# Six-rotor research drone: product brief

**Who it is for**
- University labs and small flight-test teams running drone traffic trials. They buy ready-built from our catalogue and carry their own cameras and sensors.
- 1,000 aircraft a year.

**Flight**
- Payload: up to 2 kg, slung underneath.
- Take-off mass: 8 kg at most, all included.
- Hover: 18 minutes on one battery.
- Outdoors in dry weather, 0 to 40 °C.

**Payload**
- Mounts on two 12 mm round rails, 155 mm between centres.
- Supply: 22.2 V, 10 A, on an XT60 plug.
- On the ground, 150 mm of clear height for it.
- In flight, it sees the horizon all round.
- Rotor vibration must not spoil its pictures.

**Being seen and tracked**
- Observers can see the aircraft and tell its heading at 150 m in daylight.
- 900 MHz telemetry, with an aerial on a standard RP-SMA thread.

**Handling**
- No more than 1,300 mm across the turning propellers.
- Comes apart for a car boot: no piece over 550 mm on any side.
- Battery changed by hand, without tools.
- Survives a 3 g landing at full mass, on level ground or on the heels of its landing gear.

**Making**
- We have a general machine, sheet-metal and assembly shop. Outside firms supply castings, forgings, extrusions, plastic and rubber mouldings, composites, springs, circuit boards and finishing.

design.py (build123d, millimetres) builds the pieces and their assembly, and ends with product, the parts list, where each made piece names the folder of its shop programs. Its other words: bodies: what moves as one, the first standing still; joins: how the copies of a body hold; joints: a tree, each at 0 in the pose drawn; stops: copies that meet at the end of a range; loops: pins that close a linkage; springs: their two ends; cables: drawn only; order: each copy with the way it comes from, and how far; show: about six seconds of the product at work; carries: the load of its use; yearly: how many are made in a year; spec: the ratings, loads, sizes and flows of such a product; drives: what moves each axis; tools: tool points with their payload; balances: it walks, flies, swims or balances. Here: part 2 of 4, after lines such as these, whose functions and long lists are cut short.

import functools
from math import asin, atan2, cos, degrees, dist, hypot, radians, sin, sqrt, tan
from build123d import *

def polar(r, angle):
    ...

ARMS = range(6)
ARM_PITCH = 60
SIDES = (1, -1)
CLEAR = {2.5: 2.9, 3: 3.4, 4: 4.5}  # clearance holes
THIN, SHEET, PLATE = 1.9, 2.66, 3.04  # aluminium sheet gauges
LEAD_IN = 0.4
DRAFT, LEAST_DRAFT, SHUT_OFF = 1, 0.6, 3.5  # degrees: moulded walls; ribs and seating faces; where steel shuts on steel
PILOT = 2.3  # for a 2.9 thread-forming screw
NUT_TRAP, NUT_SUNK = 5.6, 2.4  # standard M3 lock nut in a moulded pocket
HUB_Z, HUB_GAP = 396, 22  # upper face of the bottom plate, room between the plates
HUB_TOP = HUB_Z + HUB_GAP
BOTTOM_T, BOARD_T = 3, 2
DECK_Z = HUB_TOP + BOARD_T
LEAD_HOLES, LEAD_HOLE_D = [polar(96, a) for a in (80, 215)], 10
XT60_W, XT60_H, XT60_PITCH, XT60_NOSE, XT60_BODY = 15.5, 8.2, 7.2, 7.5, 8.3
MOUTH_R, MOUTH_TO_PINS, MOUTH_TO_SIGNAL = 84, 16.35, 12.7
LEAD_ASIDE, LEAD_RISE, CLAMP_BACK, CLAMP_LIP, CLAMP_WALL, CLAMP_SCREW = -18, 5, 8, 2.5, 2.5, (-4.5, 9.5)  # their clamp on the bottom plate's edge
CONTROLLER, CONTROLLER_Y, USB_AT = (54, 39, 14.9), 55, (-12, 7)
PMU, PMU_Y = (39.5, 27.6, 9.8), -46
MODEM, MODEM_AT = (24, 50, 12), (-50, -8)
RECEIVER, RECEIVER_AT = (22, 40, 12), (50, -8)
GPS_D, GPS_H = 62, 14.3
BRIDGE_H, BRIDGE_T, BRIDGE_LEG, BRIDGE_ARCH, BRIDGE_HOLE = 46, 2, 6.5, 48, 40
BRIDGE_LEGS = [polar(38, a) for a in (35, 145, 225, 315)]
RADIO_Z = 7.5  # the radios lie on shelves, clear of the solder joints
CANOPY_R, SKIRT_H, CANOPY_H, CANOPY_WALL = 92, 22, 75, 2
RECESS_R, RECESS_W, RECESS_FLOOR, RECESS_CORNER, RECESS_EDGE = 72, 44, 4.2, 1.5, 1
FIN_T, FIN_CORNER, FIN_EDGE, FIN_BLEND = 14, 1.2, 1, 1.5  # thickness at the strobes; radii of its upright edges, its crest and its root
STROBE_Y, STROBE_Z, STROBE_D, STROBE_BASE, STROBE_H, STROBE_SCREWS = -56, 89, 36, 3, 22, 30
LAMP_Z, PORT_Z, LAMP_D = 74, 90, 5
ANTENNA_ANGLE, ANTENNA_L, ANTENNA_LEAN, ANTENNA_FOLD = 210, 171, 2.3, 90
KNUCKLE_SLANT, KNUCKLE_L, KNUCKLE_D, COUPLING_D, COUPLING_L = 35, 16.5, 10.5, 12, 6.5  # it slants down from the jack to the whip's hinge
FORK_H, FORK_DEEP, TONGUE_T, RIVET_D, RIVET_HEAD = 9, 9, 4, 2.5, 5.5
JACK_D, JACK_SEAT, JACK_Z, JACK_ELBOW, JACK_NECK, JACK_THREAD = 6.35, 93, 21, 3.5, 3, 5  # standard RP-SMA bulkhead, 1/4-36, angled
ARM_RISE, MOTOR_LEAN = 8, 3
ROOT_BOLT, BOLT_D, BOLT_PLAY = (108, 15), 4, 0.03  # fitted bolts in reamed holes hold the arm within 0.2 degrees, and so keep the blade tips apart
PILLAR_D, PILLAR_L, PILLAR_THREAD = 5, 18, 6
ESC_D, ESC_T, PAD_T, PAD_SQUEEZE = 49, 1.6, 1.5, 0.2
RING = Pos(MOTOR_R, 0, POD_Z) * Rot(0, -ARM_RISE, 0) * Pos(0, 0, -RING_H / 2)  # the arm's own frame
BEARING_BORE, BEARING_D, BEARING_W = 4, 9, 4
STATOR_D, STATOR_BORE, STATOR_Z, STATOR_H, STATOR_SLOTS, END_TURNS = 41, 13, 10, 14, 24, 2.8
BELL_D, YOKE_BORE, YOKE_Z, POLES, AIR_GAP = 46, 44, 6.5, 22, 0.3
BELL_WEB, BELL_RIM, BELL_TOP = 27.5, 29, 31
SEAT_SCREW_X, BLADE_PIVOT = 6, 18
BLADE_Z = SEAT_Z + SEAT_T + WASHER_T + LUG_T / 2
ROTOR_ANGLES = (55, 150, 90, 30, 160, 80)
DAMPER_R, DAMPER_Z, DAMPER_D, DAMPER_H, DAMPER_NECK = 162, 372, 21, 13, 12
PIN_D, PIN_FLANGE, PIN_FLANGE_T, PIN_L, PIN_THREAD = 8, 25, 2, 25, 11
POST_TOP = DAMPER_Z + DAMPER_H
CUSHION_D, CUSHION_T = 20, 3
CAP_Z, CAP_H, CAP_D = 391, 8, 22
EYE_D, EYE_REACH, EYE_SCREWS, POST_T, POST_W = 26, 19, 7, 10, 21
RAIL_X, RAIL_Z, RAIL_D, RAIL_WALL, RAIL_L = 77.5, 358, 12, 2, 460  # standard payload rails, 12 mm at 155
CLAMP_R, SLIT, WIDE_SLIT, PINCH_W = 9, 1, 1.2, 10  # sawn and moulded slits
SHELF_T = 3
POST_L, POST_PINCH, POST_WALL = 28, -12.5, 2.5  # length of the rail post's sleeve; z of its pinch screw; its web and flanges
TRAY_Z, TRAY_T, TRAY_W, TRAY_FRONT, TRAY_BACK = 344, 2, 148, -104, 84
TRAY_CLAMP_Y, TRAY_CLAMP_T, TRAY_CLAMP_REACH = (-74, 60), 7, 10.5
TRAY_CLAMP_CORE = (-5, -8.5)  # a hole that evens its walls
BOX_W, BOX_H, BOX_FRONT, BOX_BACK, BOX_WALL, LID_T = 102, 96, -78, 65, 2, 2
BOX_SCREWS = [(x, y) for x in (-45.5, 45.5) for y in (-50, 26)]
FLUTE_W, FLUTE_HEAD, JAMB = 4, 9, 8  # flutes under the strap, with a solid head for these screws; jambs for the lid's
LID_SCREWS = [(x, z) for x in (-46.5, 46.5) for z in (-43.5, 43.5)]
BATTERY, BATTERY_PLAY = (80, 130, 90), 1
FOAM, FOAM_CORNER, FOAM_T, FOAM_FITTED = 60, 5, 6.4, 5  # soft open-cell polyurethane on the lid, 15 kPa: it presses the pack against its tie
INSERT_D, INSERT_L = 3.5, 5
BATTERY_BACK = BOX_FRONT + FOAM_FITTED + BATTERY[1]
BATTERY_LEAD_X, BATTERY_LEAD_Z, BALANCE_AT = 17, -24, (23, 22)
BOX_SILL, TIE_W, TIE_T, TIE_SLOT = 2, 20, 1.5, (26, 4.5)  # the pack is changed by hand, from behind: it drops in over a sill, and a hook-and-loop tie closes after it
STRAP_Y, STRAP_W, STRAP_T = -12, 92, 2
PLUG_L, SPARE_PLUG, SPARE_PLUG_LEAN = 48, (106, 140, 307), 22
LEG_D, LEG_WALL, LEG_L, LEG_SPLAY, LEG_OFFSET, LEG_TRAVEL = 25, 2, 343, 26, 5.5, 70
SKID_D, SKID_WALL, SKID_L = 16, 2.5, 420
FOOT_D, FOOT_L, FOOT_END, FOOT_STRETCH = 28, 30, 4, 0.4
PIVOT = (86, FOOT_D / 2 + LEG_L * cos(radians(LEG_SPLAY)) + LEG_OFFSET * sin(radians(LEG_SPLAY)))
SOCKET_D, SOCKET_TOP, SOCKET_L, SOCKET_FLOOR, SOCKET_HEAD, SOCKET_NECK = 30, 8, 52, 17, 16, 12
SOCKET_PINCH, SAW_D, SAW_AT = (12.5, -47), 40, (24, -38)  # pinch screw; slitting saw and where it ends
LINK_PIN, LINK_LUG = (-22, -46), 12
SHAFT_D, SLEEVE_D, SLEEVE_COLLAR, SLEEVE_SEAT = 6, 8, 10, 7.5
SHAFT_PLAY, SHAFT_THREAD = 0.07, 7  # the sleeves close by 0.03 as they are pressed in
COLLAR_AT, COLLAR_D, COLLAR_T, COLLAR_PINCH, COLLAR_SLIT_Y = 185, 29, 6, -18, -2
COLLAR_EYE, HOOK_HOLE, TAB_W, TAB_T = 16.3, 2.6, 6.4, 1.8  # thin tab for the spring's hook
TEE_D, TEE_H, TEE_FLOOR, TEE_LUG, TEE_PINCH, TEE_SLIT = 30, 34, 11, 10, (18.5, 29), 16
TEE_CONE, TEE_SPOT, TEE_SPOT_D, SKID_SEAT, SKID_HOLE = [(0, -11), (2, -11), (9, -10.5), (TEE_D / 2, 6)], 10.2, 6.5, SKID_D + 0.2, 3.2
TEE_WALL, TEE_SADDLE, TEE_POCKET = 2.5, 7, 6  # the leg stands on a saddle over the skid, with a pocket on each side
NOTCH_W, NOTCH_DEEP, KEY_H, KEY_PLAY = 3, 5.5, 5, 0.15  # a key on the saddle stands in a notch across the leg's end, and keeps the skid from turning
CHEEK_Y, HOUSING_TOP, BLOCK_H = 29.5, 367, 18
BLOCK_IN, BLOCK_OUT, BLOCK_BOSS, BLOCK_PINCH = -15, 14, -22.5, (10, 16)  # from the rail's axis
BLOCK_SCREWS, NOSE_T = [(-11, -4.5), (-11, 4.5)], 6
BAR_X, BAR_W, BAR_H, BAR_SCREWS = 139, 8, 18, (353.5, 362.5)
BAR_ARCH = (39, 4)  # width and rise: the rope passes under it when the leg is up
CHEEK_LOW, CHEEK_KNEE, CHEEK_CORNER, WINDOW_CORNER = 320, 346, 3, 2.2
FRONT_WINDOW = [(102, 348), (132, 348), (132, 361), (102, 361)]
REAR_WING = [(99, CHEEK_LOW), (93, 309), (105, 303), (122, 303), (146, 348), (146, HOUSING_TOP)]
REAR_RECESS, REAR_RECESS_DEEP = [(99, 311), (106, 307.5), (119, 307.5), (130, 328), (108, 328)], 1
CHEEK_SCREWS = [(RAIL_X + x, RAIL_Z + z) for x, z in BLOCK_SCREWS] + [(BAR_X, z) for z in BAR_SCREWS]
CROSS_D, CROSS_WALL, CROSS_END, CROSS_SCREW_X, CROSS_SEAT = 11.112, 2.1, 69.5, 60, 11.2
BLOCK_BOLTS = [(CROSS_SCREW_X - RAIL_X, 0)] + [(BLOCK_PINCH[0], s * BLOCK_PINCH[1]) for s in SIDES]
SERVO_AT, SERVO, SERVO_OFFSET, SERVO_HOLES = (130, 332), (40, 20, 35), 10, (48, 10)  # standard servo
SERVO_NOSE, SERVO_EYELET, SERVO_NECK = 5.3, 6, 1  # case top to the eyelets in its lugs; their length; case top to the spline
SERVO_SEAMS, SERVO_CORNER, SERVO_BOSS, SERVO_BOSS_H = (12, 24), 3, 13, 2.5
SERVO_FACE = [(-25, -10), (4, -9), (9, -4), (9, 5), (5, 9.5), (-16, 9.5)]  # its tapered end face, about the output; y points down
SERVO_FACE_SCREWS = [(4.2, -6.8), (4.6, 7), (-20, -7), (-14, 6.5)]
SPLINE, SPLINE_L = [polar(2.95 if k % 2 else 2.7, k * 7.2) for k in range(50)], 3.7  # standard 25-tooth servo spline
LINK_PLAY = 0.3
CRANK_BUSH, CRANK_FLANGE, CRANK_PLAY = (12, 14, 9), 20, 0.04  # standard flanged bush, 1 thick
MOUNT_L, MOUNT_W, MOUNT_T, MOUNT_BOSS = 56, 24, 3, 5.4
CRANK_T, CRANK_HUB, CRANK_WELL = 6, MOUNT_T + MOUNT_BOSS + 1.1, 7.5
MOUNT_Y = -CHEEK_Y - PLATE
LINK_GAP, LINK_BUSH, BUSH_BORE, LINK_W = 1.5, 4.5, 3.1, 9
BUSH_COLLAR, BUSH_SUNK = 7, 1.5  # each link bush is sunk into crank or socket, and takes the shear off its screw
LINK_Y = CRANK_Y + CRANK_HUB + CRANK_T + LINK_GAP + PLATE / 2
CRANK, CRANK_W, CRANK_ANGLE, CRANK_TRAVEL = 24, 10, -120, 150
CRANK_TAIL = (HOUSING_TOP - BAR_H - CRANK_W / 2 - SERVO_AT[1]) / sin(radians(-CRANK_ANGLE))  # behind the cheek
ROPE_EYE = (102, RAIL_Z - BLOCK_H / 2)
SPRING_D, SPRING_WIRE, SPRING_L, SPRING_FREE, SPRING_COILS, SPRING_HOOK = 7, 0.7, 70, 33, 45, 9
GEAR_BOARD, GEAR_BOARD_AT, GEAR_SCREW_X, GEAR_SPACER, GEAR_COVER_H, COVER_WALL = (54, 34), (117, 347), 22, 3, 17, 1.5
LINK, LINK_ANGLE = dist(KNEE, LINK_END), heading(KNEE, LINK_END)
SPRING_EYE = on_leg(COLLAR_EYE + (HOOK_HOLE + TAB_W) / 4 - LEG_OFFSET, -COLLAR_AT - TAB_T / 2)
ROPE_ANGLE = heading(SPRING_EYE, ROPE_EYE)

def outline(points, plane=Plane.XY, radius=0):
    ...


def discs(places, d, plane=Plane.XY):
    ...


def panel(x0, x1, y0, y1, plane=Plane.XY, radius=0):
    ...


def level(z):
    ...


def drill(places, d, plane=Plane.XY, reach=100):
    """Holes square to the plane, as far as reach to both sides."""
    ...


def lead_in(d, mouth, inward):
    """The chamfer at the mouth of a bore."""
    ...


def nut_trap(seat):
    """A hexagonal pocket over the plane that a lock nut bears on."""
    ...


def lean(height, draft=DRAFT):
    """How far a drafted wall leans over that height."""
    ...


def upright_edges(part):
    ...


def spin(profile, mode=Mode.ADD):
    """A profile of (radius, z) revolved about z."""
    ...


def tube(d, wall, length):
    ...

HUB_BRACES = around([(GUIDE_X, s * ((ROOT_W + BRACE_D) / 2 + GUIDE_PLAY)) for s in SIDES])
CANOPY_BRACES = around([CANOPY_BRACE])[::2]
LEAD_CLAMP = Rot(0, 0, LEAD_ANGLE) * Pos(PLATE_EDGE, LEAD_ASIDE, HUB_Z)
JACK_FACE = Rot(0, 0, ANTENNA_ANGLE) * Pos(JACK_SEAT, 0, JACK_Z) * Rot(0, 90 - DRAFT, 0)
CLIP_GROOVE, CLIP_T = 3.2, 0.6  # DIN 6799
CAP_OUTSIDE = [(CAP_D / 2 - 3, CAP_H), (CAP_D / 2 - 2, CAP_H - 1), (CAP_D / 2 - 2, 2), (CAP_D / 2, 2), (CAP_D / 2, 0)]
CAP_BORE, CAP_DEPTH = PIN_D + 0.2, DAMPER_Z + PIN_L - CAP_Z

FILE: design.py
def make_damper_cap():
    with BuildPart() as part:
        spin([(0, CAP_H), *CAP_OUTSIDE, (0, 0)])
        drill([(0, 0)], CAP_BORE, reach=CAP_DEPTH)
        drill([(0, 0)], CLEAR[4])
    return part.part


def make_cushion():
    return tube(CUSHION_D, (CUSHION_D - PIN_D) / 2, CUSHION_T)


def make_damper_ring():
    with BuildPart() as part:
        extrude(discs([(0, 0)], EYE_D), PLATE)
        extrude(panel(-EYE_REACH - POST_T / 2, 0, -9, 9, radius=2), PLATE)
        drill([(0, 0)], DAMPER_NECK)
        drill([(-EYE_REACH, s * EYE_SCREWS / 2) for s in SIDES], CLEAR[2.5])
    return part.part


POST_HOLES = [(k * EYE_SCREWS, 0) for k in (-1, 0, 1)]  # two of the three serve, so that one post fits both rails
TAP_DEPTH, CORE_DEPTH = 6.5, 8.5  # blind tapped holes


def tap_blind(places, plane, d=2.5, core=2.05):
    drill(places, d, plane, TAP_DEPTH)
    drill(places, core, plane, CORE_DEPTH)


POST_NUT = Plane((NUT_SUNK - PINCH_W / 2, 0, POST_PINCH), x_dir=(0, 1, 0), z_dir=(-1, 0, 0))


def make_rail_post():
    """Clamps on a rail (along y) and carries a damper ring on two inserts."""
    top, w, head = POST_TOP - RAIL_Z, POST_W / 2, INSERT_L + 1.5 + POST_WALL
    with BuildPart() as part:
        extrude(outline([(1 - CLAMP_R, 0), (CLAMP_R - 1, 0), (w, top - head), (w, top + 1), (-w, top + 1), (-w, top - head)], Plane.XZ), POST_T / 2, both=True, taper=DRAFT)
        split(bisect_by=level(top), keep=Keep.BOTTOM)
        for s in SIDES:
            extrude(panel(-EYE_SCREWS, EYE_SCREWS, CLAMP_R + 0.2, top - head, Plane.XZ.offset(s * POST_T / 2), 1.5), s * (POST_WALL - POST_T) / 2, taper=DRAFT, mode=Mode.SUBTRACT)
        for length in (POST_L - POST_T / 2, -POST_T / 2):
            extrude(discs([(0, 0)], 2 * CLAMP_R, Plane.XZ), length, taper=DRAFT)
        extrude(panel(-PINCH_W / 2, PINCH_W / 2, POST_PINCH - PINCH_W / 2, 0, Plane.XZ, 1.5), POST_T / 2, both=True, taper=LEAST_DRAFT)
        drill([(0, 0)], RAIL_D, Plane.XZ, POST_T / 2)
        extrude(discs([(0, 0)], RAIL_D, Plane.XZ.offset(POST_T / 2)), POST_L, taper=-DRAFT, mode=Mode.SUBTRACT)  # it grips under the post only
        lead_in(RAIL_D, (0, POST_T / 2, 0), (0, -1, 0))
        extrude(panel(-WIDE_SLIT / 2, WIDE_SLIT / 2, POST_PINCH - PINCH_W, 0, Plane.XZ), POST_L, both=True, taper=-LEAST_DRAFT, mode=Mode.SUBTRACT)
        drill([(0, 0)], CLEAR[3], POST_NUT)
        nut_trap(POST_NUT)
        drill(POST_HOLES, INSERT_D, level(top), INSERT_L + 1.5)
    return part.part


def make_side_post():
    """The outer bar of a retract housing, which stops the crank both ways, with the post for the side arm's damper ring. Origin: middle of the bar's top."""
    post, top = DAMPER_R - EYE_REACH - BAR_X, POST_TOP - HOUSING_TOP
    with BuildPart() as part:
        extrude(panel(-BAR_W / 2, BAR_W / 2, -CHEEK_Y, CHEEK_Y), -BAR_H)
        extrude(panel(-BAR_W, BAR_W, -BAR_ARCH[0] / 2, BAR_ARCH[0] / 2, level(-BAR_H)), BAR_ARCH[1], mode=Mode.SUBTRACT)
        extrude(panel(post - POST_T / 2, post + POST_T / 2, -8, 8), top)
        with BuildSketch() as shelf:  # catches the damper pin while the arm is off
            Rectangle(BAR_W, 2 * CHEEK_Y)
            Rectangle(DAMPER_R - BAR_X, EYE_D, align=(Align.MIN, Align.CENTER))
            with Locations((DAMPER_R - BAR_X, 0)):
                Circle(EYE_D / 2)
            fillet([v for v in shelf.vertices() if abs(v.X - BAR_W / 2) < 0.01 and abs(v.Y) < 20], 4.5)
        extrude(amount=-SHELF_T)
        tap_blind([(post, s * EYE_SCREWS / 2) for s in SIDES], level(top))
        for s in SIDES:
            tap_blind([(0, z - HOUSING_TOP) for z in BAR_SCREWS], Plane.XZ.offset(s * CHEEK_Y))
    return part.part


def make_rail():
    return tube(RAIL_D, RAIL_WALL, RAIL_L)


# ================================================================ tray and box
TRAY_SCREWS = [(s * (RAIL_X - TRAY_CLAMP_REACH), y) for s in SIDES for y in TRAY_CLAMP_Y]
TIE_SLOTS = (BATTERY_BACK + TIE_T - TIE_SLOT[1] / 2, BOX_BACK + TIE_SLOT[1] / 2)


def tie_slot(y, z=0):
    with BuildSketch(level(z)) as sketch:
        with Locations((0, y)):
            SlotOverall(*TIE_SLOT)
    return sketch.sketch


def make_tray():
    """It is also the roof of the box."""
    waist = (STRAP_Y - STRAP_W / 2 - 5, STRAP_Y + STRAP_W / 2 + 5)
    with BuildPart() as part:
        extrude(panel(-TRAY_W / 2, TRAY_W / 2, TRAY_FRONT, TRAY_BACK, radius=18), TRAY_T)
        for s in SIDES:
            extrude(panel(*sorted((s * BOX_W / 2, s * TRAY_W)), *waist, radius=4), TRAY_T, mode=Mode.SUBTRACT)
        drill(TRAY_SCREWS + BOX_SCREWS, CLEAR[3])
        for y in TIE_SLOTS:
            extrude(tie_slot(y), TRAY_T, mode=Mode.SUBTRACT)
    return part.part


TRAY_NUT = Plane((-TRAY_CLAMP_REACH, 0, CLAMP_R - NUT_SUNK), x_dir=(0, 1, 0), z_dir=(0, 0, 1))


def make_tray_clamp():
    """One screw from beneath holds the tray and pinches the rail; its nut lies in a channel on top."""
    foot, toe, half = TRAY_Z + TRAY_T - RAIL_Z, -TRAY_CLAMP_REACH - 4.5, TRAY_CLAMP_T / 2
    with BuildPart() as part:
        with BuildSketch(Plane.XZ):
            Circle(CLAMP_R)
            Polygon((toe, foot - 1), (1, foot - 1), polar(CLAMP_R, -38), (0, CLAMP_R), (toe, CLAMP_R), align=None)
        extrude(amount=half, both=True, taper=DRAFT)
        split(bisect_by=level(foot))
        drill([(0, 0)], RAIL_D, Plane.XZ)
        drill([TRAY_CLAMP_CORE], 2.5, Plane.XZ)
        extrude(panel(2 * toe, 0, -WIDE_SLIT / 2, WIDE_SLIT / 2, Plane.XZ), half, both=True, taper=-DRAFT, mode=Mode.SUBTRACT)
        for s in SIDES:
            lead_in(RAIL_D, (0, s * half, 0), (0, -s, 0))
        drill([(0, 0)], CLEAR[3], TRAY_NUT)
        extrude(panel(-half, half, -NUT_TRAP / 2, NUT_TRAP / 2, TRAY_NUT), NUT_SUNK, mode=Mode.SUBTRACT)
    return part.part


def box_tub(inset):
    """The box without its details, smaller by inset; it runs on past the front and the rim."""
    w, over = BOX_W / 2 - inset, 10
    with BuildPart() as part:
        flare = lean(over, LEAST_DRAFT)
        extrude(panel(-w - flare, w + flare, BOX_FRONT - over, BOX_BACK - inset + flare, level(BOX_H / 2 + over)), inset - BOX_H - over, taper=LEAST_DRAFT)
        fillet(part.edges(), 1.5 * BOX_WALL - inset)
    return part.part


def box_pillar(x, y0, y1, height, corner):
    """A drafted block that rises from the box's underside, and reaches from x out through the side wall."""
    with BuildPart() as part:
        extrude(panel(x, BOX_W, y0, y1, level(-BOX_H / 2)), height, taper=LEAST_DRAFT)
        fillet(upright_edges(part), corner)
        mirror(about=Plane.YZ)
    return part.part


FLUTE_X, FLUTES = BATTERY[0] / 2 + BATTERY_PLAY, sorted({y for _, y in BOX_SCREWS})
FLUTE_HALF = FLUTE_W / 2 + lean(BOX_H, LEAST_DRAFT)


@functools.cache
def box_room():
    tub, half = box_tub(BOX_WALL), FLUTE_HALF + BOX_WALL
    pillars = [box_pillar(FLUTE_X, y - half, y + half, BOX_H, 1.5 * BOX_WALL) for y in FLUTES]
    pillars.append(box_pillar(BOX_W / 2 - JAMB - 1, BOX_FRONT - JAMB, BOX_FRONT + JAMB + 1, BOX_H, 1.5 * BOX_WALL))
    with BuildPart() as part:
        extrude(panel(-BOX_W, BOX_W, BOX_FRONT, BOX_BACK), BOX_H / 2, both=True)
        add(tub, mode=Mode.INTERSECT)
        add(pillars, mode=Mode.SUBTRACT)
        roots = upright_edges(part).filter_by_position(Axis.Y, BOX_FRONT + 1, BATTERY_BACK).filter_by(lambda e: abs(e.center().X) > BOX_W / 2 - 2 * BOX_WALL and e.length > BOX_H / 2)
        fillet(roots, BOX_WALL / 2)
    return part.part


@functools.cache
def box_outside():
    tub = box_tub(0)
    flutes = [box_pillar(FLUTE_X + BOX_WALL, y - FLUTE_HALF, y + FLUTE_HALF, BOX_H - FLUTE_HEAD, BOX_WALL / 2) for y in FLUTES]
    with BuildPart() as part:
        extrude(panel(-BOX_W, BOX_W, BOX_FRONT, 2 * BOX_BACK), BOX_H / 2, both=True)
        add(tub, mode=Mode.INTERSECT)
        add(flutes, mode=Mode.SUBTRACT)
    return part.part


def box_doorway():
    return panel(-FLUTE_X, FLUTE_X, BOX_WALL + BOX_SILL - BOX_H / 2, BOX_H / 2 + 3, Plane.XZ.offset(-BOX_BACK), 2)


def make_box():
    """A tub under the tray, open at both ends. Four flutes guide the battery and take the tray's screws; two hollow jambs take the lid's."""
    outside, room, front, (x, z) = box_outside(), box_room(), Plane.XZ.offset(-BOX_FRONT), LID_SCREWS[-1]
    with BuildPart() as part:
        add(outside)
        add(room, mode=Mode.SUBTRACT)
        for s in SIDES:
            extrude(panel(s * x - 1.8, s * x + 1.8, 4 - z, z - 4, front, 1.5), BOX_WALL - JAMB, taper=DRAFT, mode=Mode.SUBTRACT)
        fillet(part.edges().filter_by(lambda e: abs(e.center().Y - BOX_FRONT - JAMB + BOX_WALL) < 1e-4), BOX_WALL / 2)
        extrude(box_doorway(), 2 * BOX_WALL, mode=Mode.SUBTRACT)
        extrude(tie_slot(TIE_SLOTS[0], -BOX_H / 2), BOX_WALL, mode=Mode.SUBTRACT)
        drill(LID_SCREWS, INSERT_D, front, INSERT_L + 1.5)
        drill(BOX_SCREWS, PILOT, level(BOX_H / 2), FLUTE_HEAD)
    return part.part


def make_lid():
    with BuildPart() as part:
        extrude(panel(-BOX_W / 2, BOX_W / 2, -BOX_H / 2, BOX_H / 2, radius=2), LID_T)
        drill(LID_SCREWS, CLEAR[2.5])
    return part.part


def make_battery_pad():
    with BuildPart() as part:
        extrude(panel(-FOAM / 2, FOAM / 2, -FOAM / 2, FOAM / 2, radius=FOAM_CORNER), FOAM_T)
    return part.part


# ================================================================ retracts and legs
def make_rail_block():
    """Clamps on the rail (along y), takes the cross tube and anchors the spring's rope."""
    h, eye = BLOCK_H / 2, (ROPE_EYE[0] - RAIL_X, 0)
    half = [(BLOCK_BOSS, 9), (BLOCK_IN, 9), (BLOCK_IN, CHEEK_Y), (BLOCK_OUT, CHEEK_Y)]
    with BuildPart() as part:
        with BuildSketch() as plan:
            Polygon(*[(x, -y) for x, y in half], *half[::-1], align=None)
            fillet([v for v in plan.vertices() if abs(v.X - BLOCK_IN) < 0.01 and abs(v.Y) < 10], 4.5)
        extrude(amount=h, both=True)
        with BuildSketch(level(-h)) as nose:
            Rectangle(2 * BLOCK_OUT, 2 * CHEEK_Y)
            Rectangle(eye[0] + 3, 6, align=(Align.MIN, Align.CENTER))
            fillet([v for v in nose.vertices() if abs(v.X - BLOCK_OUT) < 0.01 and abs(v.Y) < 10], 4.5)
        extrude(amount=NOSE_T)
        drill([(0, 0)], RAIL_D, Plane.XZ)
        lead_in(RAIL_D, (0, CHEEK_Y, 0), (0, -1, 0))
        drill([eye], 2)
        lead_in(2, (*eye, -h), (0, 0, 1))
        extrude(panel(0, BLOCK_OUT, -CHEEK_Y, CHEEK_Y), SLIT / 2, both=True, mode=Mode.SUBTRACT)
        extrude(discs([(0, 0)], CROSS_SEAT, Plane.YZ.offset(CROSS_END - RAIL_X)), BLOCK_BOSS, mode=Mode.SUBTRACT)
        lead_in(CROSS_SEAT, (BLOCK_BOSS, 0, 0), (1, 0, 0))
        drill(BLOCK_BOLTS, 2.5)
        extrude(discs(BLOCK_BOLTS, CLEAR[2.5]), h, mode=Mode.SUBTRACT)
        for s in SIDES:
            tap_blind(BLOCK_SCREWS, Plane.XZ.offset(s * CHEEK_Y))
    return part.part


def make_cross_tube():
    with BuildPart() as part:
        with BuildSketch(Plane.YZ):
            Circle(CROSS_D / 2)
            Circle(CROSS_D / 2 - CROSS_WALL, mode=Mode.SUBTRACT)
        extrude(amount=CROSS_END, both=True)
        drill([(s * CROSS_SCREW_X, 0) for s in SIDES], 2.6)
    return part.part


# The cheeks are drawn about the leg's pivot: x outboard, y up.
def from_pivot(points):
    return [(x - PIVOT[0], z - PIVOT[1]) for x, z in points]


CHEEK_IN, CHEEK_OUT, CHEEK_NOSE = RAIL_X + BLOCK_IN - 0.5, BAR_X + BAR_W / 2 + 0.5, SERVO_AT[0] - SERVO_OFFSET + MOUNT_L / 2
SERVO_LUGS = [(a * SERVO_HOLES[0] / 2 - SERVO_OFFSET, b * SERVO_HOLES[1] / 2) for a in SIDES for b in SIDES]
SERVO_SCREWS = [(SERVO_AT[0] + x, SERVO_AT[1] + z) for x, z in SERVO_LUGS]
GEAR_SCREWS = [(GEAR_BOARD_AT[0] + s * GEAR_SCREW_X, GEAR_BOARD_AT[1]) for s in SIDES]


def cheek(outer_edge, tapped):
    inner_edge = [(CHEEK_IN, HOUSING_TOP), (CHEEK_IN, CHEEK_KNEE), (PIVOT[0] - 7, CHEEK_LOW)]
    with BuildPart() as part:
        extrude(outline(from_pivot(inner_edge + outer_edge), radius=CHEEK_CORNER), PLATE / 2, both=True)
        drill(from_pivot([(RAIL_X, RAIL_Z)]), RAIL_D + 0.4)
        drill(from_pivot(CHEEK_SCREWS), CLEAR[2.5])
        drill([(0, 0)], 3.2)
        drill(from_pivot(tapped), 2.5)
    return part.part


def make_front_cheek():
    """Its lower edge runs straight, flush with the servo's mount."""
    nose = [(CHEEK_NOSE, CHEEK_LOW), (CHEEK_NOSE, CHEEK_KNEE - 4), (CHEEK_OUT, CHEEK_KNEE + 2), (CHEEK_OUT, HOUSING_TOP)]
    blank = cheek(nose, SERVO_SCREWS)
    with BuildPart() as part:
        add(blank)
        extrude(outline(from_pivot(FRONT_WINDOW), radius=WINDOW_CORNER), PLATE, both=True, mode=Mode.SUBTRACT)
        drill(from_pivot([SERVO_AT]), CRANK_FLANGE)
    return part.part


def make_rear_cheek():
    """Its slanted wing is recessed within a rim, from both faces, so that one cheek fits both legs."""
    blank = cheek(REAR_WING, GEAR_SCREWS)
    with BuildPart() as part:
        add(blank)
        for s in SIDES:
            extrude(outline(from_pivot(REAR_RECESS), level(s * PLATE / 2), WINDOW_CORNER), REAR_RECESS_DEEP, both=True, mode=Mode.SUBTRACT)
    return part.part


MOUNT_POSTS = MOUNT_T + SERVO_NECK + SERVO_NOSE
MOUNT_GAP = SERVO[0] + 1

def make_servo_mount():
    """Lies on the front cheek at z = 0. Its boss passes through the cheek with the crank's bush; its two posts carry the servo."""
    with BuildPart() as part:
        with BuildSketch():
            with Locations((-SERVO_OFFSET, 0)):
                RectangleRounded(MOUNT_L, MOUNT_W, 3)
        extrude(amount=-MOUNT_POSTS)
        with BuildSketch(level(-MOUNT_T)):
            with Locations((-SERVO_OFFSET, 0)):
                Rectangle(MOUNT_GAP, MOUNT_W)
        extrude(amount=-MOUNT_POSTS, mode=Mode.SUBTRACT)
        extrude(discs([(0, 0)], CRANK_FLANGE - 0.05), MOUNT_BOSS)
        drill([(0, 0)], CRANK_BUSH[1])
        chamfer(part.edges().group_by(Axis.Z)[-1], LEAD_IN)
        drill(SERVO_LUGS, CLEAR[2.5])
    return part.part


def make_leg_shaft():
    with BuildPart() as part:
        extrude(discs([(0, 0)], SHAFT_D - SHAFT_PLAY), 2 * CHEEK_Y)
        chamfer(part.edges().filter_by(GeomType.CIRCLE), 0.3)
        for end in (level(0), level(2 * CHEEK_Y)):
            drill([(0, 0)], 3, end, SHAFT_THREAD)
            drill([(0, 0)], 2.5, end, SHAFT_THREAD + 2)
    return part.part


SLEEVE_L = CHEEK_Y - SOCKET_HEAD / 2 - 0.15
SLEEVE_OUTSIDE = [(SLEEVE_D / 2 - 0.3, SLEEVE_SEAT), (SLEEVE_D / 2 + 0.02, SLEEVE_SEAT - 0.8), (SLEEVE_D / 2 + 0.02, 0), (SLEEVE_COLLAR / 2, 0), (SLEEVE_COLLAR / 2, -SLEEVE_L)]
BUSH_OUTSIDE = [(LINK_BUSH / 2 - 0.03, PLATE + LINK_PLAY), (LINK_BUSH / 2 - 0.03, -0.05), (BUSH_COLLAR / 2 - 0.01, -0.05), (BUSH_COLLAR / 2 - 0.01, -LINK_GAP - BUSH_SUNK)]


def make_leg_sleeve():
    with BuildPart() as part:
        spin([(SHAFT_D / 2, SLEEVE_SEAT), *SLEEVE_OUTSIDE, (SHAFT_D / 2, -SLEEVE_L)])
    return part.part


def make_link_bush():
    with BuildPart() as part:
        spin([(BUSH_BORE / 2, BUSH_OUTSIDE[0][1]), *BUSH_OUTSIDE, (BUSH_BORE / 2, BUSH_OUTSIDE[-1][1])])
    return part.part


LUG_Y = -LINK_Y - PLATE / 2 - LINK_GAP  # the faces that the link's bush is sunk into


def make_leg_socket():
    """Origin on the pivot, the leg along -z."""
    axis, mouth = [(-LEG_OFFSET, 0)], level(-SOCKET_L)
    with BuildPart() as part:
        extrude(discs(axis, SOCKET_D, mouth), SOCKET_L + SOCKET_TOP)
        with BuildSketch(mouth) as lugs:
            with Locations(*axis):
                Circle(SOCKET_D / 2)
            Polygon((LINK_PIN[0] - 5, -LUG_Y), (-LEG_OFFSET, -LUG_Y), (-LEG_OFFSET, LUG_Y), (LINK_PIN[0] - 5, LUG_Y), align=None)
            Rectangle(SOCKET_PINCH[0] + 5, PINCH_W, align=(Align.MIN, Align.CENTER))
            fillet([v for v in lugs.vertices() if abs(hypot(v.X + LEG_OFFSET, v.Y) - SOCKET_D / 2) < 0.01 and abs(v.Y) > 1], 2.2)
        extrude(amount=LINK_LUG)
        for s in SIDES:
            extrude(panel(-SOCKET_D, SOCKET_D, *sorted((s * SOCKET_HEAD / 2, s * SOCKET_D)), level(-SOCKET_NECK)), SOCKET_L, mode=Mode.SUBTRACT)
        extrude(discs(axis, LEG_D, mouth), SOCKET_L - SOCKET_FLOOR, mode=Mode.SUBTRACT)
        lead_in(LEG_D, (-LEG_OFFSET, 0, -SOCKET_L), (0, 0, 1))
        drill([(0, 0)], SLEEVE_D, Plane.XZ)
        with BuildSketch(Plane.XZ):
            with Locations((SAW_AT[0], SAW_AT[1] - SAW_D / 2)):
                SlotCenterToCenter(SAW_D, SAW_D, rotation=90)
        extrude(amount=SLIT / 2, both=True, mode=Mode.SUBTRACT)
        for s in SIDES:  # tapped on both sides, so that one socket fits both legs
            drill([LINK_PIN], BUSH_COLLAR, Plane.XZ.offset(s * LUG_Y), BUSH_SUNK)
            tap_blind([LINK_PIN], Plane.XZ.offset(s * (LUG_Y - BUSH_SUNK)), 3, 2.5)
        drill([SOCKET_PINCH], 2.5, Plane.XZ)
        extrude(discs([SOCKET_PINCH], CLEAR[2.5], Plane.XZ), SOCKET_D, mode=Mode.SUBTRACT)
    return part.part


def make_crank():
    """Origin on the splined end of its hub."""
    top = level(CRANK_HUB + CRANK_T)
    with BuildPart() as part:
        extrude(discs([(0, 0)], CRANK_BUSH[0] - CRANK_PLAY), CRANK_HUB)
        chamfer(part.edges().group_by(Axis.Z)[0], LEAD_IN)
        with BuildSketch(top) as web:
            with Locations(((CRANK - CRANK_TAIL) / 2, 0)):
                SlotCenterToCenter(CRANK + CRANK_TAIL, CRANK_W)
            Circle(CRANK_BUSH[0] / 2 + 2)
            fillet([v for v in web.vertices() if abs(v.X) < CRANK_W], 4.5)
        extrude(amount=-CRANK_T)
        extrude(outline(SPLINE), SPLINE_L, mode=Mode.SUBTRACT)
        extrude(discs([(0, 0)], CRANK_WELL, level(SPLINE_L)), CRANK_HUB + CRANK_T, mode=Mode.SUBTRACT)
        drill([(CRANK, 0)], BUSH_COLLAR, top, BUSH_SUNK)
        drill([(CRANK, 0)], 3)
    return part.part


def make_link():
    with BuildPart() as part:
        with BuildSketch():
            with Locations((LINK / 2, 0)):
                SlotCenterToCenter(LINK, LINK_W)
        extrude(amount=PLATE / 2, both=True)
        drill([(0, 0), (LINK, 0)], LINK_BUSH)
    return part.part


def make_leg_tube():
    """z = 0 is the notched end, which stands in the tee."""
    blank = tube(LEG_D, LEG_WALL, LEG_L - SOCKET_FLOOR - TEE_FLOOR)
    with BuildPart() as part:
        add(blank)
        extrude(panel(-NOTCH_W / 2, NOTCH_W / 2, -LEG_D, LEG_D), NOTCH_DEEP, mode=Mode.SUBTRACT)
    return part.part


def make_collar():
    """A thread-forming screw passes its thin ear and draws on the thick one."""
    with BuildPart() as part:
        with BuildSketch() as ring:
            Circle(COLLAR_D / 2)
            Rectangle(3 - COLLAR_PINCH, PINCH_W, align=(Align.MAX, Align.CENTER))
            fillet([v for v in ring.vertices() if -COLLAR_D / 2 < v.X < 0], 1.5)
        extrude(amount=COLLAR_T / 2, both=True, taper=LEAST_DRAFT)
        with BuildSketch():
            with Locations((COLLAR_EYE / 2, 0)):
                SlotCenterToCenter(COLLAR_EYE, TAB_W)
        extrude(amount=TAB_T / 2, both=True)
        drill([(0, 0)], LEG_D)
        extrude(panel(-COLLAR_D, 0, COLLAR_SLIT_Y - WIDE_SLIT / 2, COLLAR_SLIT_Y + WIDE_SLIT / 2), COLLAR_T / 2, both=True, taper=-DRAFT, mode=Mode.SUBTRACT)
        for s in SIDES:
            lead_in(LEG_D, (0, 0, s * COLLAR_T / 2), (0, 0, -s))
        drill([(COLLAR_EYE, 0)], HOOK_HOLE)
        drill([(COLLAR_PINCH, 0)], PILOT, Plane.XZ)
        extrude(discs([(COLLAR_PINCH, 0)], 3, Plane.XZ.offset(-COLLAR_SLIT_Y)), COLLAR_D, mode=Mode.SUBTRACT)
    return part.part


TEE_NUTS = [Plane(at, x_dir=(0, 0, 1), z_dir=(-1, 0, 0)) for at in ((NUT_SUNK - PINCH_W / 2, *TEE_PINCH), (-TEE_SPOT, 0, 0))]


def tee_socket():
    """The room for the leg, with its lead-in, its slit, and the key and pockets of its floor."""
    r, low, flank = LEG_D / 2, TEE_FLOOR - TEE_POCKET, (NOTCH_W - KEY_PLAY) / 2
    key = [(flank, TEE_FLOOR), (flank - lean(KEY_H), TEE_FLOOR + KEY_H - LEAD_IN), (flank - lean(KEY_H) - LEAD_IN, TEE_FLOOR + KEY_H)]
    with BuildPart() as part:
        spin([(0, low), (r - lean(TEE_POCKET, SHUT_OFF), low), (r, TEE_FLOOR), (r, TEE_H - LEAD_IN), (r + LEAD_IN, TEE_H), (0, TEE_H)])
        drill([(0, 0)], SKID_D + 2 * TEE_WALL, Plane.XZ)
        extrude(panel(-TEE_SADDLE / 2, TEE_SADDLE / 2, -TEE_D, TEE_D), TEE_FLOOR, mode=Mode.SUBTRACT)
        extrude(outline(key + [(-x, z) for x, z in key[::-1]], Plane.XZ), TEE_D, both=True, mode=Mode.SUBTRACT)
        foot, mouth = WIDE_SLIT / 2, WIDE_SLIT / 2 + lean(TEE_SLIT)
        extrude(outline([(-foot, TEE_H - TEE_SLIT), (foot, TEE_H - TEE_SLIT), (mouth, TEE_H), (-mouth, TEE_H)], Plane.XZ), -TEE_D)
    return part.part


def make_skid_tee():
    """Origin on the skid's axis (y), the leg along +z."""
    socket = tee_socket()
    with BuildPart() as part:
        spin([*TEE_CONE, (TEE_D / 2, TEE_H), (0, TEE_H)])
        extrude(panel(0, TEE_PINCH[0] + 4.5, TEE_H - TEE_LUG, TEE_H + TEE_LUG, Plane.YZ, 3), PINCH_W / 2, both=True, taper=DRAFT)
        split(bisect_by=level(TEE_H), keep=Keep.BOTTOM)
        add(socket, mode=Mode.SUBTRACT)
        drill([(0, 0)], SKID_SEAT, Plane.XZ)
        drill([(0, 0), TEE_PINCH], CLEAR[3], Plane.YZ)
        for seat in TEE_NUTS:
            nut_trap(seat)
        extrude(discs([(0, 0)], TEE_SPOT_D, Plane.YZ.offset(TEE_SPOT)), TEE_D, mode=Mode.SUBTRACT)
    return part.part


def make_skid():
    with BuildPart() as part:
        with BuildSketch(Plane.XZ):
            Circle(SKID_D / 2)
            Circle(SKID_D / 2 - SKID_WALL, mode=Mode.SUBTRACT)
        extrude(amount=SKID_L / 2, both=True)
        drill([(0, 0)], SKID_HOLE, Plane.YZ)
    return part.part


def make_foot():
    """A barrel with a groove round its middle; z = 0 is its mouth."""
    r, mid, bore = FOOT_D / 2, FOOT_L / 2, SKID_D / 2 - FOOT_STRETCH
    with BuildPart() as part:
        with BuildSketch(Plane.XZ):
            with BuildLine():
                Polyline((r - 4.5, FOOT_L), (0, FOOT_L), (0, FOOT_L - FOOT_END), (bore, FOOT_L - FOOT_END), (bore, 0.6), (bore + 0.6, 0), (r - 4, 0))
                TangentArc((r, mid - 2), (r - 4, 0), tangent=(0, -1))
                ThreePointArc((r, mid - 2), (r - 1, mid), (r, mid + 2))
                TangentArc((r, mid + 2), (r - 4.5, FOOT_L), tangent=(0, 1))
            make_face()
        revolve(axis=Axis.Z)
    return part.part


def make_spring():
    return tube(SPRING_D, SPRING_WIRE, SPRING_L)


def make_gear_board():
    w, h = GEAR_BOARD
    with BuildPart() as part:
        extrude(panel(-w / 2, w / 2, -h / 2, h / 2, radius=2), ESC_T)
        drill([(s * GEAR_SCREW_X, 0) for s in SIDES], 2.7)
    return part.part


GEAR_PORT_Y = -11
GEAR_PORTS, GEAR_SUPPLY = [(11 + 4 * k, GEAR_PORT_Y) for k in range(3)], [(3.96 * k, GEAR_PORT_Y) for k in range(2)]  # standard servo and JST VH headers
GEAR_BUTTON, GEAR_LAMP = (15, 12), (22, 12)


def cover_block(inset):
    """The gear cover's outside, smaller all round by inset."""
    w, h = (size / 2 + 0.7 + COVER_WALL - inset for size in GEAR_BOARD)
    with BuildPart() as part:
        extrude(panel(-w, w, -h, h, radius=3.5 - inset), GEAR_COVER_H - inset, taper=DRAFT)
        fillet(part.edges().group_by(Axis.Z)[-1], 1.5 * COVER_WALL - inset)
    return part.part


def make_gear_cover():
    outside, room, screws = cover_block(0), cover_block(COVER_WALL), [(s * GEAR_SCREW_X, 0) for s in SIDES]
    with BuildPart() as part:
        add(outside)
        add(room, mode=Mode.SUBTRACT)
        extrude(discs(screws, 5.9, level(GEAR_COVER_H)), GEAR_SPACER + ESC_T - GEAR_COVER_H, taper=DRAFT)
        extrude(discs(screws, 2.6), GEAR_COVER_H, taper=-LEAST_DRAFT, mode=Mode.SUBTRACT)
        drill([GEAR_BUTTON, GEAR_LAMP], 3.5)
        for pins, beside, across in ((GEAR_PORTS, 2.2, 5), (GEAR_SUPPLY, 3, 5.5)):
            extrude(panel(pins[0][0] - beside, pins[-1][0] + beside, GEAR_PORT_Y - across, GEAR_PORT_Y + across, radius=1), GEAR_COVER_H, mode=Mode.SUBTRACT)
    return part.part


# ================================================================ bought parts
def hex_socket(key, top, depth):
    extrude(outline([polar(key / sqrt(3), 60 * k) for k in range(6)], level(top)), -depth, mode=Mode.SUBTRACT)


@functools.cache
def cap_screw(d, length):
    head, key = {2.5: (4.5, 2), 3: (5.5, 2.5)}[d]
    with BuildPart() as part:
        spin([(0, -length), (0.38 * d, -length), (d / 2, 0.12 * d - length), (d / 2, 0), (head / 2, 0), (head / 2, 0.9 * d), (0.455 * head, d), (0, d)])
        hex_socket(key, d, 0.55 * d)
    return part.part


@functools.cache
def button_screw(d, length):
    head, high, key = {2.5: (4.7, 1.4, 1.5), 3: (5.7, 1.65, 2)}[d]
    with BuildPart() as part:
        spin([(0, -length), (0.38 * d, -length), (d / 2, 0.12 * d - length), (d / 2, 0), (head / 2, 0), (head / 2, 0.15 * high), (0.455 * head, 0.4 * high), (0.22 * head, high), (0, high)])
        hex_socket(key, high, 0.6 * high)
    return part.part


@functools.cache
def tapping_screw(d, length):
    with BuildPart() as part:
        spin([(0, -length), (0.1 * d, -length), (d / 2, 0.8 * d - length), (d / 2, 0), (0.95 * d, 0), (0.95 * d, 0.48 * d), (0.63 * d, 0.83 * d), (0, 0.83 * d)])
        with BuildSketch(level(0.83 * d)):
            Rectangle(d, 0.2 * d)
            Rectangle(0.2 * d, d)
        extrude(amount=-0.45 * d, mode=Mode.SUBTRACT)
    return part.part


@functools.cache
def nut(d, flats, high):
    with BuildPart() as part:
        with BuildSketch():
            RegularPolygon(flats / sqrt(3), 6)
            Circle(d / 2, mode=Mode.SUBTRACT)
        extrude(amount=high)
    return part.part


@functools.cache
def make_lock_nut():
    with BuildPart() as part:
        extrude(outline([polar(5.5 / sqrt(3), 60 * k) for k in range(6)]), 2.4)
        spin([(0, 2.4), (2.6, 2.4), (2.6, 3.4), (2.2, 4), (0, 4)])
        drill([(0, 0)], 3)
    return part.part


BOLT_GRIP, BOLT_THREAD = BOARD_T + HUB_GAP + BOTTOM_T, 5


def make_arm_bolt():
    """The nut is tightened on the shoulder, which is as long as the hub is high."""
    r, tip = (BOLT_D - BOLT_PLAY) / 2, -BOLT_GRIP - BOLT_THREAD
    with BuildPart() as part:
        spin([(0, tip), (1.1, tip), (1.5, tip + 0.4), (1.5, -BOLT_GRIP), (r, -BOLT_GRIP), (r, 0), (3.5, 0), (3.5, 1.6), (3.1, 2), (0, 2)])
        hex_socket(2, 2, 1.5)
    return part.part


def make_thumb_screw():
    with BuildPart() as part:
        spin([(0, -28), (1.5, -28), (2, -27.5), (2, 0), (5, 0), (5, 2), (0, 2)])
        extrude(panel(-5.5, 5.5, 1, 12.5, Plane.XZ, 2), 1.5, both=True)
    return part.part


def raceway(r):
    return [(r, BEARING_W / 2 + 0.6), (r - 0.3, BEARING_W / 2 + 0.4), (r - 0.3, BEARING_W / 2 - 0.4), (r, BEARING_W / 2 - 0.6)]


def make_bearing_outer():
    """With its shields and its row of balls."""
    with BuildPart() as part:
        spin([(3.8, 0), (BEARING_D / 2, 0), (BEARING_D / 2, BEARING_W), (3.8, BEARING_W), (3.8, BEARING_W - 0.3), (2.85, BEARING_W - 0.3), *raceway(2.85), (2.85, 0.3), (3.8, 0.3)])
    return part.part


def make_bearing_inner():
    with BuildPart() as part:
        spin([(2.8, 0), (BEARING_BORE / 2, 0), (BEARING_BORE / 2, BEARING_W), (2.8, BEARING_W), *raceway(2.8)])
    return part.part


def make_shaft_clip():
    with BuildPart() as part:
        with BuildSketch():
            Circle(3.5)
            Circle(CLIP_GROOVE / 2, mode=Mode.SUBTRACT)
            Rectangle(4, 2.7, align=(Align.MIN, Align.CENTER), mode=Mode.SUBTRACT)
        extrude(amount=CLIP_T)
    return part.part


def make_stator():
    with BuildPart() as part:
        with BuildSketch(level(STATOR_Z)):
            Circle(STATOR_D / 2)
            Circle(STATOR_BORE / 2, mode=Mode.SUBTRACT)
            with PolarLocations(STATOR_D / 2, STATOR_SLOTS):
                Rectangle(3, 1.4, mode=Mode.SUBTRACT)
        extrude(amount=STATOR_H)
        revolve(panel(10.5, 18.5, STATOR_Z - END_TURNS, STATOR_Z + STATOR_H + END_TURNS, Plane.XZ, 2), Axis.Z)
    return part.part


def make_magnet_ring():
    with BuildPart() as part:
        spin([(YOKE_BORE / 2, YOKE_Z), (BELL_D / 2, YOKE_Z), (BELL_D / 2, BELL_RIM), (YOKE_BORE / 2, BELL_RIM)])
        with BuildSketch(level(STATOR_Z)):
            with PolarLocations(STATOR_D / 2 + AIR_GAP, POLES):
                Rectangle(1.4, 4.8, align=(Align.MIN, Align.CENTER))
        extrude(amount=STATOR_H)
    return part.part


@functools.cache
def make_left_servo():
    """Origin where the output leaves the case, along +z. The case is in three parts, screwed together through its tapered end cover."""
    (l, w, h), c = SERVO, SERVO_CORNER
    inner, outer, middle = -l / 2 - SERVO_OFFSET, l / 2 - SERVO_OFFSET, Pos(-SERVO_OFFSET, 0)
    section = [(inner, -w / 2), (outer - c, -w / 2), (outer, c - w / 2), (outer, w / 2 - c), (outer - c, w / 2), (inner, w / 2)]
    with BuildPart() as part:
        extrude(outline(section), -SERVO_SEAMS[1])
        loft([outline(section, level(-SERVO_SEAMS[1])), outline(SERVO_FACE, level(-h))], ruled=True)
        with BuildSketch(*[level(-z) for z in SERVO_SEAMS]):
            Polygon(*section, align=None)
            offset(amount=-0.3, mode=Mode.SUBTRACT)
        extrude(amount=0.4, mode=Mode.SUBTRACT)
        with BuildSketch(middle * Pos(0, 0, -SERVO_NOSE - SERVO_EYELET / 2)):
            RectangleRounded(54.4, 18, 1.5)
        extrude(amount=1.25, both=True)
        extrude(discs(SERVO_LUGS, 7.5, level(-SERVO_NOSE)), -SERVO_EYELET)  # rubber grommets round flanged brass eyelets, as sold with it
        drill(SERVO_LUGS, 2.7)
        drill([(0, 0)], 7.1, reach=6)
        drill([(0, 0)], 4.1)
        drill(SERVO_FACE_SCREWS, 2.6, level(-h), 1.5)
        extrude(discs(SERVO_FACE_SCREWS, 2.2, level(0.3 - h)), 1.2)
    return part.part


def make_right_servo():
    other_hand = make_left_servo()
    with BuildPart() as part:
        mirror(other_hand, Plane.XZ)
    return part.part


def make_crank_bush():
    """z = 0 under its flange."""
    bore, r, end = CRANK_BUSH[0] / 2, CRANK_BUSH[1] / 2 + 0.02, 1 - CRANK_BUSH[2]
    with BuildPart() as part:
        spin([(bore, end), (r - 0.3, end), (r, end + 0.6), (r, 0), (CRANK_FLANGE / 2, 0), (CRANK_FLANGE / 2, 1), (bore, 1)])
    return part.part


def make_servo_output():
    """The shaft runs through the case: a spline at one end, a round boss on the end face."""
    r, under, crown = SERVO_BOSS / 2, -SERVO[2] - 0.1, -SERVO[2] - SERVO_BOSS_H
    with BuildPart() as part:
        spin([(0, crown + 1), (2, crown + 1), (2.5, crown), (r - 0.5, crown), (r, crown + 0.5), (r, under), (2, under), (2, -6), (3.5, -6), (3.5, SERVO_NECK), (0, SERVO_NECK)])
        extrude(outline(SPLINE, level(SERVO_NECK)), SPLINE_L - 0.2)
        drill([(0, 0)], 3, reach=5)
    return part.part


def module(size, corner=3):
    """A cased unit that stands on z = 0."""
    with BuildPart() as part:
        extrude(panel(-size[0] / 2, size[0] / 2, -size[1] / 2, size[1] / 2, radius=corner), size[2])
        chamfer(part.edges().group_by(Axis.Z)[-1], 0.8)
    return part.part


def make_flight_controller():
    """Its USB socket faces the gap between the two tail arms, and is reached with the hub closed."""
    case, (x, z) = module(CONTROLLER), USB_AT
    with BuildPart() as part:
        add(case)
        extrude(panel(x - 4, x + 4, z - 1.5, z + 1.5, Plane.XZ.offset(-CONTROLLER[1] / 2), 1), 5, mode=Mode.SUBTRACT)
    return part.part


def make_battery():
    x, z = BALANCE_AT
    with BuildPart() as part:
        extrude(panel(-BATTERY[0] / 2, BATTERY[0] / 2, -BATTERY[2] / 2, BATTERY[2] / 2, Plane.XZ, 2), BATTERY[1] / 2, both=True)
        chamfer(part.edges().group_by(Axis.Y)[-1], 1.5)
        extrude(panel(x - 9, x + 9, z - 2.2, z + 2.2, Plane.XZ.offset(-BATTERY[1] / 2)), 6, mode=Mode.SUBTRACT)  # standard 7-pin JST XH balance socket
    return part.part


def make_gps():
    with BuildPart() as part:
        extrude(discs([(0, 0)], GPS_D), GPS_H)
        fillet(part.edges().sort_by(Axis.Z)[-1], 6)
        fillet(part.edges().sort_by(Axis.Z)[0], 1)
    return part.part


def make_strobe_base():
    with BuildPart() as part:
        spin([(0, 0), (STROBE_D / 2, 0), (STROBE_D / 2, STROBE_BASE), (12.5, STROBE_BASE), (12.5, 9), (0, 9)])
        drill([(0, s * STROBE_SCREWS / 2) for s in SIDES], 2.4)
    return part.part


def make_strobe_lens():
    with BuildPart() as part:
        extrude(discs([(0, 0)], 22, level(9)), STROBE_H - 9, taper=22)
        fillet(part.edges().sort_by(Axis.Z)[-1], 6)
    return part.part


def make_status_lamp():
    with BuildPart() as part:
        extrude(discs([(0, 0)], LAMP_D), 8.6)
        fillet(part.edges().sort_by(Axis.Z)[-1], 2.35)
        extrude(discs([(0, 0)], 5.8), 1)
        extrude(panel(-1.5, 1.5, -0.25, 0.25), -4)
    return part.part


JACK_BEND = Pos(0, 0, JACK_ELBOW) * Rot(0, KNUCKLE_SLANT + DRAFT, 0)
JACK_BACK = -CANOPY_WALL - 4


def make_antenna_jack():
    """z = 0 on the canopy's outside; its nut is inside."""
    r = JACK_D / 2
    with BuildPart() as part:
        spin([(0, JACK_BACK - 4), (2, JACK_BACK - 4), (2, JACK_BACK), (r, JACK_BACK), (r, 0), (0, 0)])
        extrude(outline([polar(5.5, 60 * k) for k in range(6)]), 1.8)
        with Locations(JACK_BEND):
            Sphere(JACK_ELBOW - 0.1)
        extrude(discs([(0, 0)], JACK_D, Plane(JACK_BEND)), JACK_NECK + JACK_THREAD)
    return part.part


def make_antenna_knuckle():
    """The coupling nut, with its mouth at z = 0, and the fork that the whip is riveted in. The fork's flat back and its square corner are the whip's stops."""
    h, hinge = FORK_H / 2, [(0, KNUCKLE_L)]
    with BuildPart() as part:
        extrude(discs([(0, 0)], KNUCKLE_D), KNUCKLE_L + h)
        with BuildSketch(Plane.XZ) as fork:
            Rectangle(FORK_H, KNUCKLE_L + h, align=(Align.CENTER, Align.MIN))
            fillet(fork.vertices().group_by(Axis.Y)[-1].sort_by(Axis.X)[0], h)
        extrude(amount=KNUCKLE_D, both=True, mode=Mode.INTERSECT)
        extrude(outline([polar(COUPLING_D / 2, 30 * k) for k in range(12)]), COUPLING_L)
        extrude(discs(hinge, RIVET_HEAD, Plane.XZ), KNUCKLE_D / 2 + 0.5, both=True)
        extrude(panel(-FORK_H, FORK_H, KNUCKLE_L - FORK_DEEP, 2 * KNUCKLE_L, Plane.XZ), TONGUE_T / 2, both=True, mode=Mode.SUBTRACT)
        extrude(discs(hinge, RIVET_D, Plane.XZ), TONGUE_T / 2, both=True)
        drill([(0, 0)], JACK_D, reach=JACK_THREAD)
    return part.part


def make_antenna():
    """The whip, along z from its hinge; x points outboard. Its tongue ends under two slanted shoulders."""
    h, shoulder = FORK_H / 2, Plane(Rot(0, KNUCKLE_SLANT - ANTENNA_LEAN, 0)).offset(FORK_H / 2 + 0.02)
    with BuildPart() as part:
        spin([(0, 0), (5.5, 0), (6.5, 30), (5.8, 93), (2.9, 131), (2.6, ANTENNA_L - 1.5), (1.5, ANTENNA_L), (0, ANTENNA_L)])
        split(bisect_by=shoulder)
        with BuildSketch(Plane.XZ):
            with Locations((0, h)):
                SlotCenterToCenter(FORK_H, FORK_H, rotation=90)
        extrude(amount=TONGUE_T / 2, both=True)
        drill([(0, 0)], RIVET_D + 0.1, Plane.XZ)
    return part.part


def xt60(inset=0):
    """The connector's section under z = 0; two cut corners key it."""
    w, top, low, cut = XT60_W / 2 - inset, -inset, inset - XT60_H, 2.6 - 0.6 * inset
    return outline([(-w, low), (w - cut, low), (w, low + cut), (w, top - cut), (w - cut, top), (-w, top)], Plane.YZ)


def make_arm_socket():
    """Hangs under z = 0, its mouth at x = 0. Its pins are left out."""
    with BuildPart() as part:
        extrude(xt60(), -MOUTH_TO_PINS + 2.15)
        extrude(panel(-MOUTH_TO_PINS - 0.95, -XT60_NOSE, -5, 5), -XT60_H)
        extrude(xt60(0.9), -XT60_NOSE, mode=Mode.SUBTRACT)
    return part.part


def make_arm_plug():
    with BuildPart() as part:
        extrude(xt60(0.88), -XT60_NOSE)
        chamfer(part.edges().group_by(Axis.X)[0], 0.6)
        extrude(xt60(0.05), XT60_BODY)
    return part.part


def make_battery_plug():
    """A mated pair of bullet plugs in their sleeves."""
    with BuildPart() as part:
        spin([(0, 0), (4, 0), (6.5, 8), (6.5, 22), (5.8, 23), (6.5, 24), (6.5, PLUG_L - 10), (3.5, PLUG_L), (0, PLUG_L)])
    return part.part


def make_spare_plug():
    with BuildPart() as part:
        extrude(outline([(-4, -7.8), (4, -7.8), (4, 5), (1.5, 7.8), (-1.5, 7.8), (-4, 5)]), -11)
        extrude(outline([(-3.2, -6.8), (3.2, -6.8), (3.2, 4.5), (1.2, 6.8), (-1.2, 6.8), (-3.2, 4.5)]), -19)
        drill([(0, -3.6), (0, 3.6)], 3.5, level(-19), 7)
    return part.part


def make_plate_grommet():
    r = LEAD_HOLE_D / 2
    with BuildPart() as part:
        spin([(r - 1.5, -1.5), (r + 2, -1.5), (r + 2, 0), (r + 0.1, 0), (r + 0.1, BOTTOM_T), (r + 2, BOTTOM_T), (r + 2, BOTTOM_T + 1.5), (r - 1.5, BOTTOM_T + 1.5)])
    return part.part


def make_rail_cap():
    with BuildPart() as part:
        extrude(discs([(0, 0)], RAIL_D), 5)
        fillet(part.edges().sort_by(Axis.Z)[-1], 3)
        extrude(discs([(0, 0)], RAIL_D - 2 * RAIL_WALL + 0.5), -8)
    return part.part


def make_strap():
    """Round box and tray, its tail doubled underneath."""
    w, low, high = BOX_W / 2, -BOX_H / 2, BOX_H / 2 + TRAY_T
    foot = w - lean(BOX_H, LEAST_DRAFT)
    with BuildPart() as part:
        with BuildSketch(Plane.XZ, mode=Mode.PRIVATE) as load:
            Polygon((-foot, low), (foot, low), (w, -low), (w, high), (-w, high), (-w, -low), align=None)
            fillet(load.vertices().group_by(Axis.Y)[0], 1.5 * BOX_WALL)
        with BuildSketch(Plane.XZ):
            offset(load.sketch_local, STRAP_T)
        extrude(amount=STRAP_W / 2, both=True)
        extrude(panel(-8, foot - 2, low - 2.5 * STRAP_T, low, Plane.XZ, 1), STRAP_W / 2, both=True)
        extrude(load.sketch, STRAP_W, both=True, mode=Mode.SUBTRACT)
    return part.part


def make_battery_tie():
    """A loop through the tray's slots and round the box's sill."""
    with BuildPart() as part:
        for t, mode in ((TIE_T, Mode.ADD), (0, Mode.SUBTRACT)):
            extrude(panel(BATTERY_BACK + TIE_T - t, BOX_BACK + t, -BOX_H / 2 - t, BOX_H / 2 + TRAY_T + t, Plane.YZ, t), TIE_W / 2, both=True, mode=mode)
    return part.part


def make_rope_crimp():
    return tube(4, 1.6, 7)


# ================================================================ where each copy stands
FLIP = Rot(180, 0, 0)
SPIN = [1 if k % 2 == 0 else -1 for k in range(6)]  # 1: anticlockwise from above; each motor leans so as to add to its own yaw torque
AZIMUTH = [Rot(0, 0, ARM_PITCH * k) for k in range(6)]
ARM = [azimuth * RING for azimuth in AZIMUTH]
CAGE = [ARM[k] * Rot(SPIN[k] * MOTOR_LEAN, 0, 0) for k in ARMS]
MOTOR = [cage * Pos(0, 0, PILLAR_L / 2 + THIN) for cage in CAGE]
ROTOR = [MOTOR[k] * Rot(0, 0, ROTOR_ANGLES[k]) for k in ARMS]
BLADES = [[rotor * Rot(0, 0, a) * Pos(BLADE_PIVOT, 0, BLADE_Z) for a in (0, 180)] for rotor in ROTOR]
ESC_TOP = -PILLAR_L / 2 + PAD_T - PAD_SQUEEZE + ESC_T
MOUNT = [Pos(*polar(DAMPER_R, ARM_PITCH * k)) * Rot(0, 0, a) for k, a in enumerate((0, 90, 90, 180, 270, 270))]
POST_Y = polar(DAMPER_R, ARM_PITCH)[1] - EYE_REACH
POST = [Pos(s * RAIL_X, e * POST_Y, RAIL_Z) * Rot(0, 0, 90 + 90 * e) for s in SIDES for e in SIDES]
HALF = [Rot(0, 0, 90 - 90 * s) for s in SIDES]
SERVO_MOUNT = [Pos(s * SERVO_AT[0], MOUNT_Y, SERVO_AT[1]) * Rot(-90, 0, 0) * half for s, half in zip(SIDES, HALF)]
LEG = [half * Pos(PIVOT[0], 0, PIVOT[1]) * Rot(0, -LEG_SPLAY, 0) for half in HALF]
COLLAR = [leg * Pos(-LEG_OFFSET, 0, -COLLAR_AT) for leg in LEG]
TEE = [leg * Pos(-LEG_OFFSET, 0, -LEG_L) * half for leg, half in zip(LEG, HALF)]
SPRING = [half * Pos(SPRING_EYE[0], 0, SPRING_EYE[1]) * Rot(0, 90 - ROPE_ANGLE, 0) for half in HALF]
STROBE = [Pos(s * FIN_T / 2, STROBE_Y, DECK_Z + STROBE_Z) * Rot(0, -s * DRAFT, 0) * Rot(90, 90 * s, 0) for s in SIDES]
JACK = Pos(0, 0, DECK_Z) * JACK_FACE
KNUCKLE = JACK * JACK_BEND * Pos(0, 0, JACK_NECK)
WHIP = KNUCKLE * Pos(0, 0, KNUCKLE_L) * Rot(0, ANTENNA_LEAN - KNUCKLE_SLANT - 90, 0)
TRAY_CLAMP = [Pos(s * RAIL_X, y, RAIL_Z) * half for s, half in zip(SIDES, HALF) for y in TRAY_CLAMP_Y]
GEAR = Pos(-GEAR_BOARD_AT[0], CHEEK_Y + PLATE, GEAR_BOARD_AT[1]) * Rot(90, 180, 0)
SPARE = Pos(*SPARE_PLUG) * Rot(0, -SPARE_PLUG_LEAN, 0)


def upright(s, at, y, angle=0):
    """A flat piece in a retract's plane, its x outboard and turned up by angle."""
    return Pos(s * at[0], y, at[1]) * Rot(90, 90 - 90 * s, angle)


def lengthwise(s, at, y, way):
    """A round piece of a retract with its z along way * y."""
    return Pos(s * at[0], y, at[1]) * Rot(-90 * way, 0, 0)


def pattern(frames, places, z=0, turn=Rot(0, 0, 0)):
    return [frame * Pos(x, y, z) * turn for frame in frames for x, y in places]


def lifted(frames, *heights):
    return [frame * Pos(0, 0, z) for frame in frames for z in heights]


HUB = [Pos(0, 0, 0)]

BRACES = HUB_BRACES + CANOPY_BRACES
PLACES = {
    "Bottom plate": lifted(HUB, HUB_Z - BOTTOM_T),
    "Power board": lifted(HUB, HUB_TOP),
    "Hub brace": pattern(HUB, BRACES, HUB_Z),
    "Brace screw": pattern(HUB, BRACES, HUB_Z - BOTTOM_T, FLIP) + pattern(HUB, HUB_BRACES, DECK_Z),
    "Flight controller": [Pos(0, CONTROLLER_Y, HUB_Z)],
    "Inertial unit": lifted(HUB, HUB_Z),
    "Power unit": [Pos(0, PMU_Y, HUB_Z)],
    "Telemetry modem": [Pos(*MODEM_AT, DECK_Z + RADIO_Z)],
    "Control receiver": [Pos(*RECEIVER_AT, DECK_Z + RADIO_Z)],
    "Compass bridge": lifted(HUB, DECK_Z),
    "Bridge screw": pattern(HUB, BRIDGE_LEGS, HUB_TOP, FLIP),
    "Satellite receiver": lifted(HUB, DECK_Z + BRIDGE_H),
    "Arm socket": pattern(AZIMUTH, [(MOUTH_R, 0)], HUB_TOP),
    "Arm plug": pattern(AZIMUTH, [(MOUTH_R, 0)], HUB_TOP),
    "Lead clamp": [LEAD_CLAMP],
    "Clamp screw": pattern([LEAD_CLAMP], [CLAMP_SCREW], -BOTTOM_T, FLIP),
    "Plate grommet": pattern(HUB, LEAD_HOLES, HUB_Z - BOTTOM_T),
    "Canopy": lifted(HUB, DECK_Z),
    "Canopy screw": pattern(HUB, CANOPY_BRACES, DECK_Z + RECESS_FLOOR),
    "Strobe base": STROBE,
    "Strobe lens": STROBE,
    "Strobe screw": pattern(STROBE, [(0, s * STROBE_SCREWS / 2) for s in SIDES], STROBE_BASE),
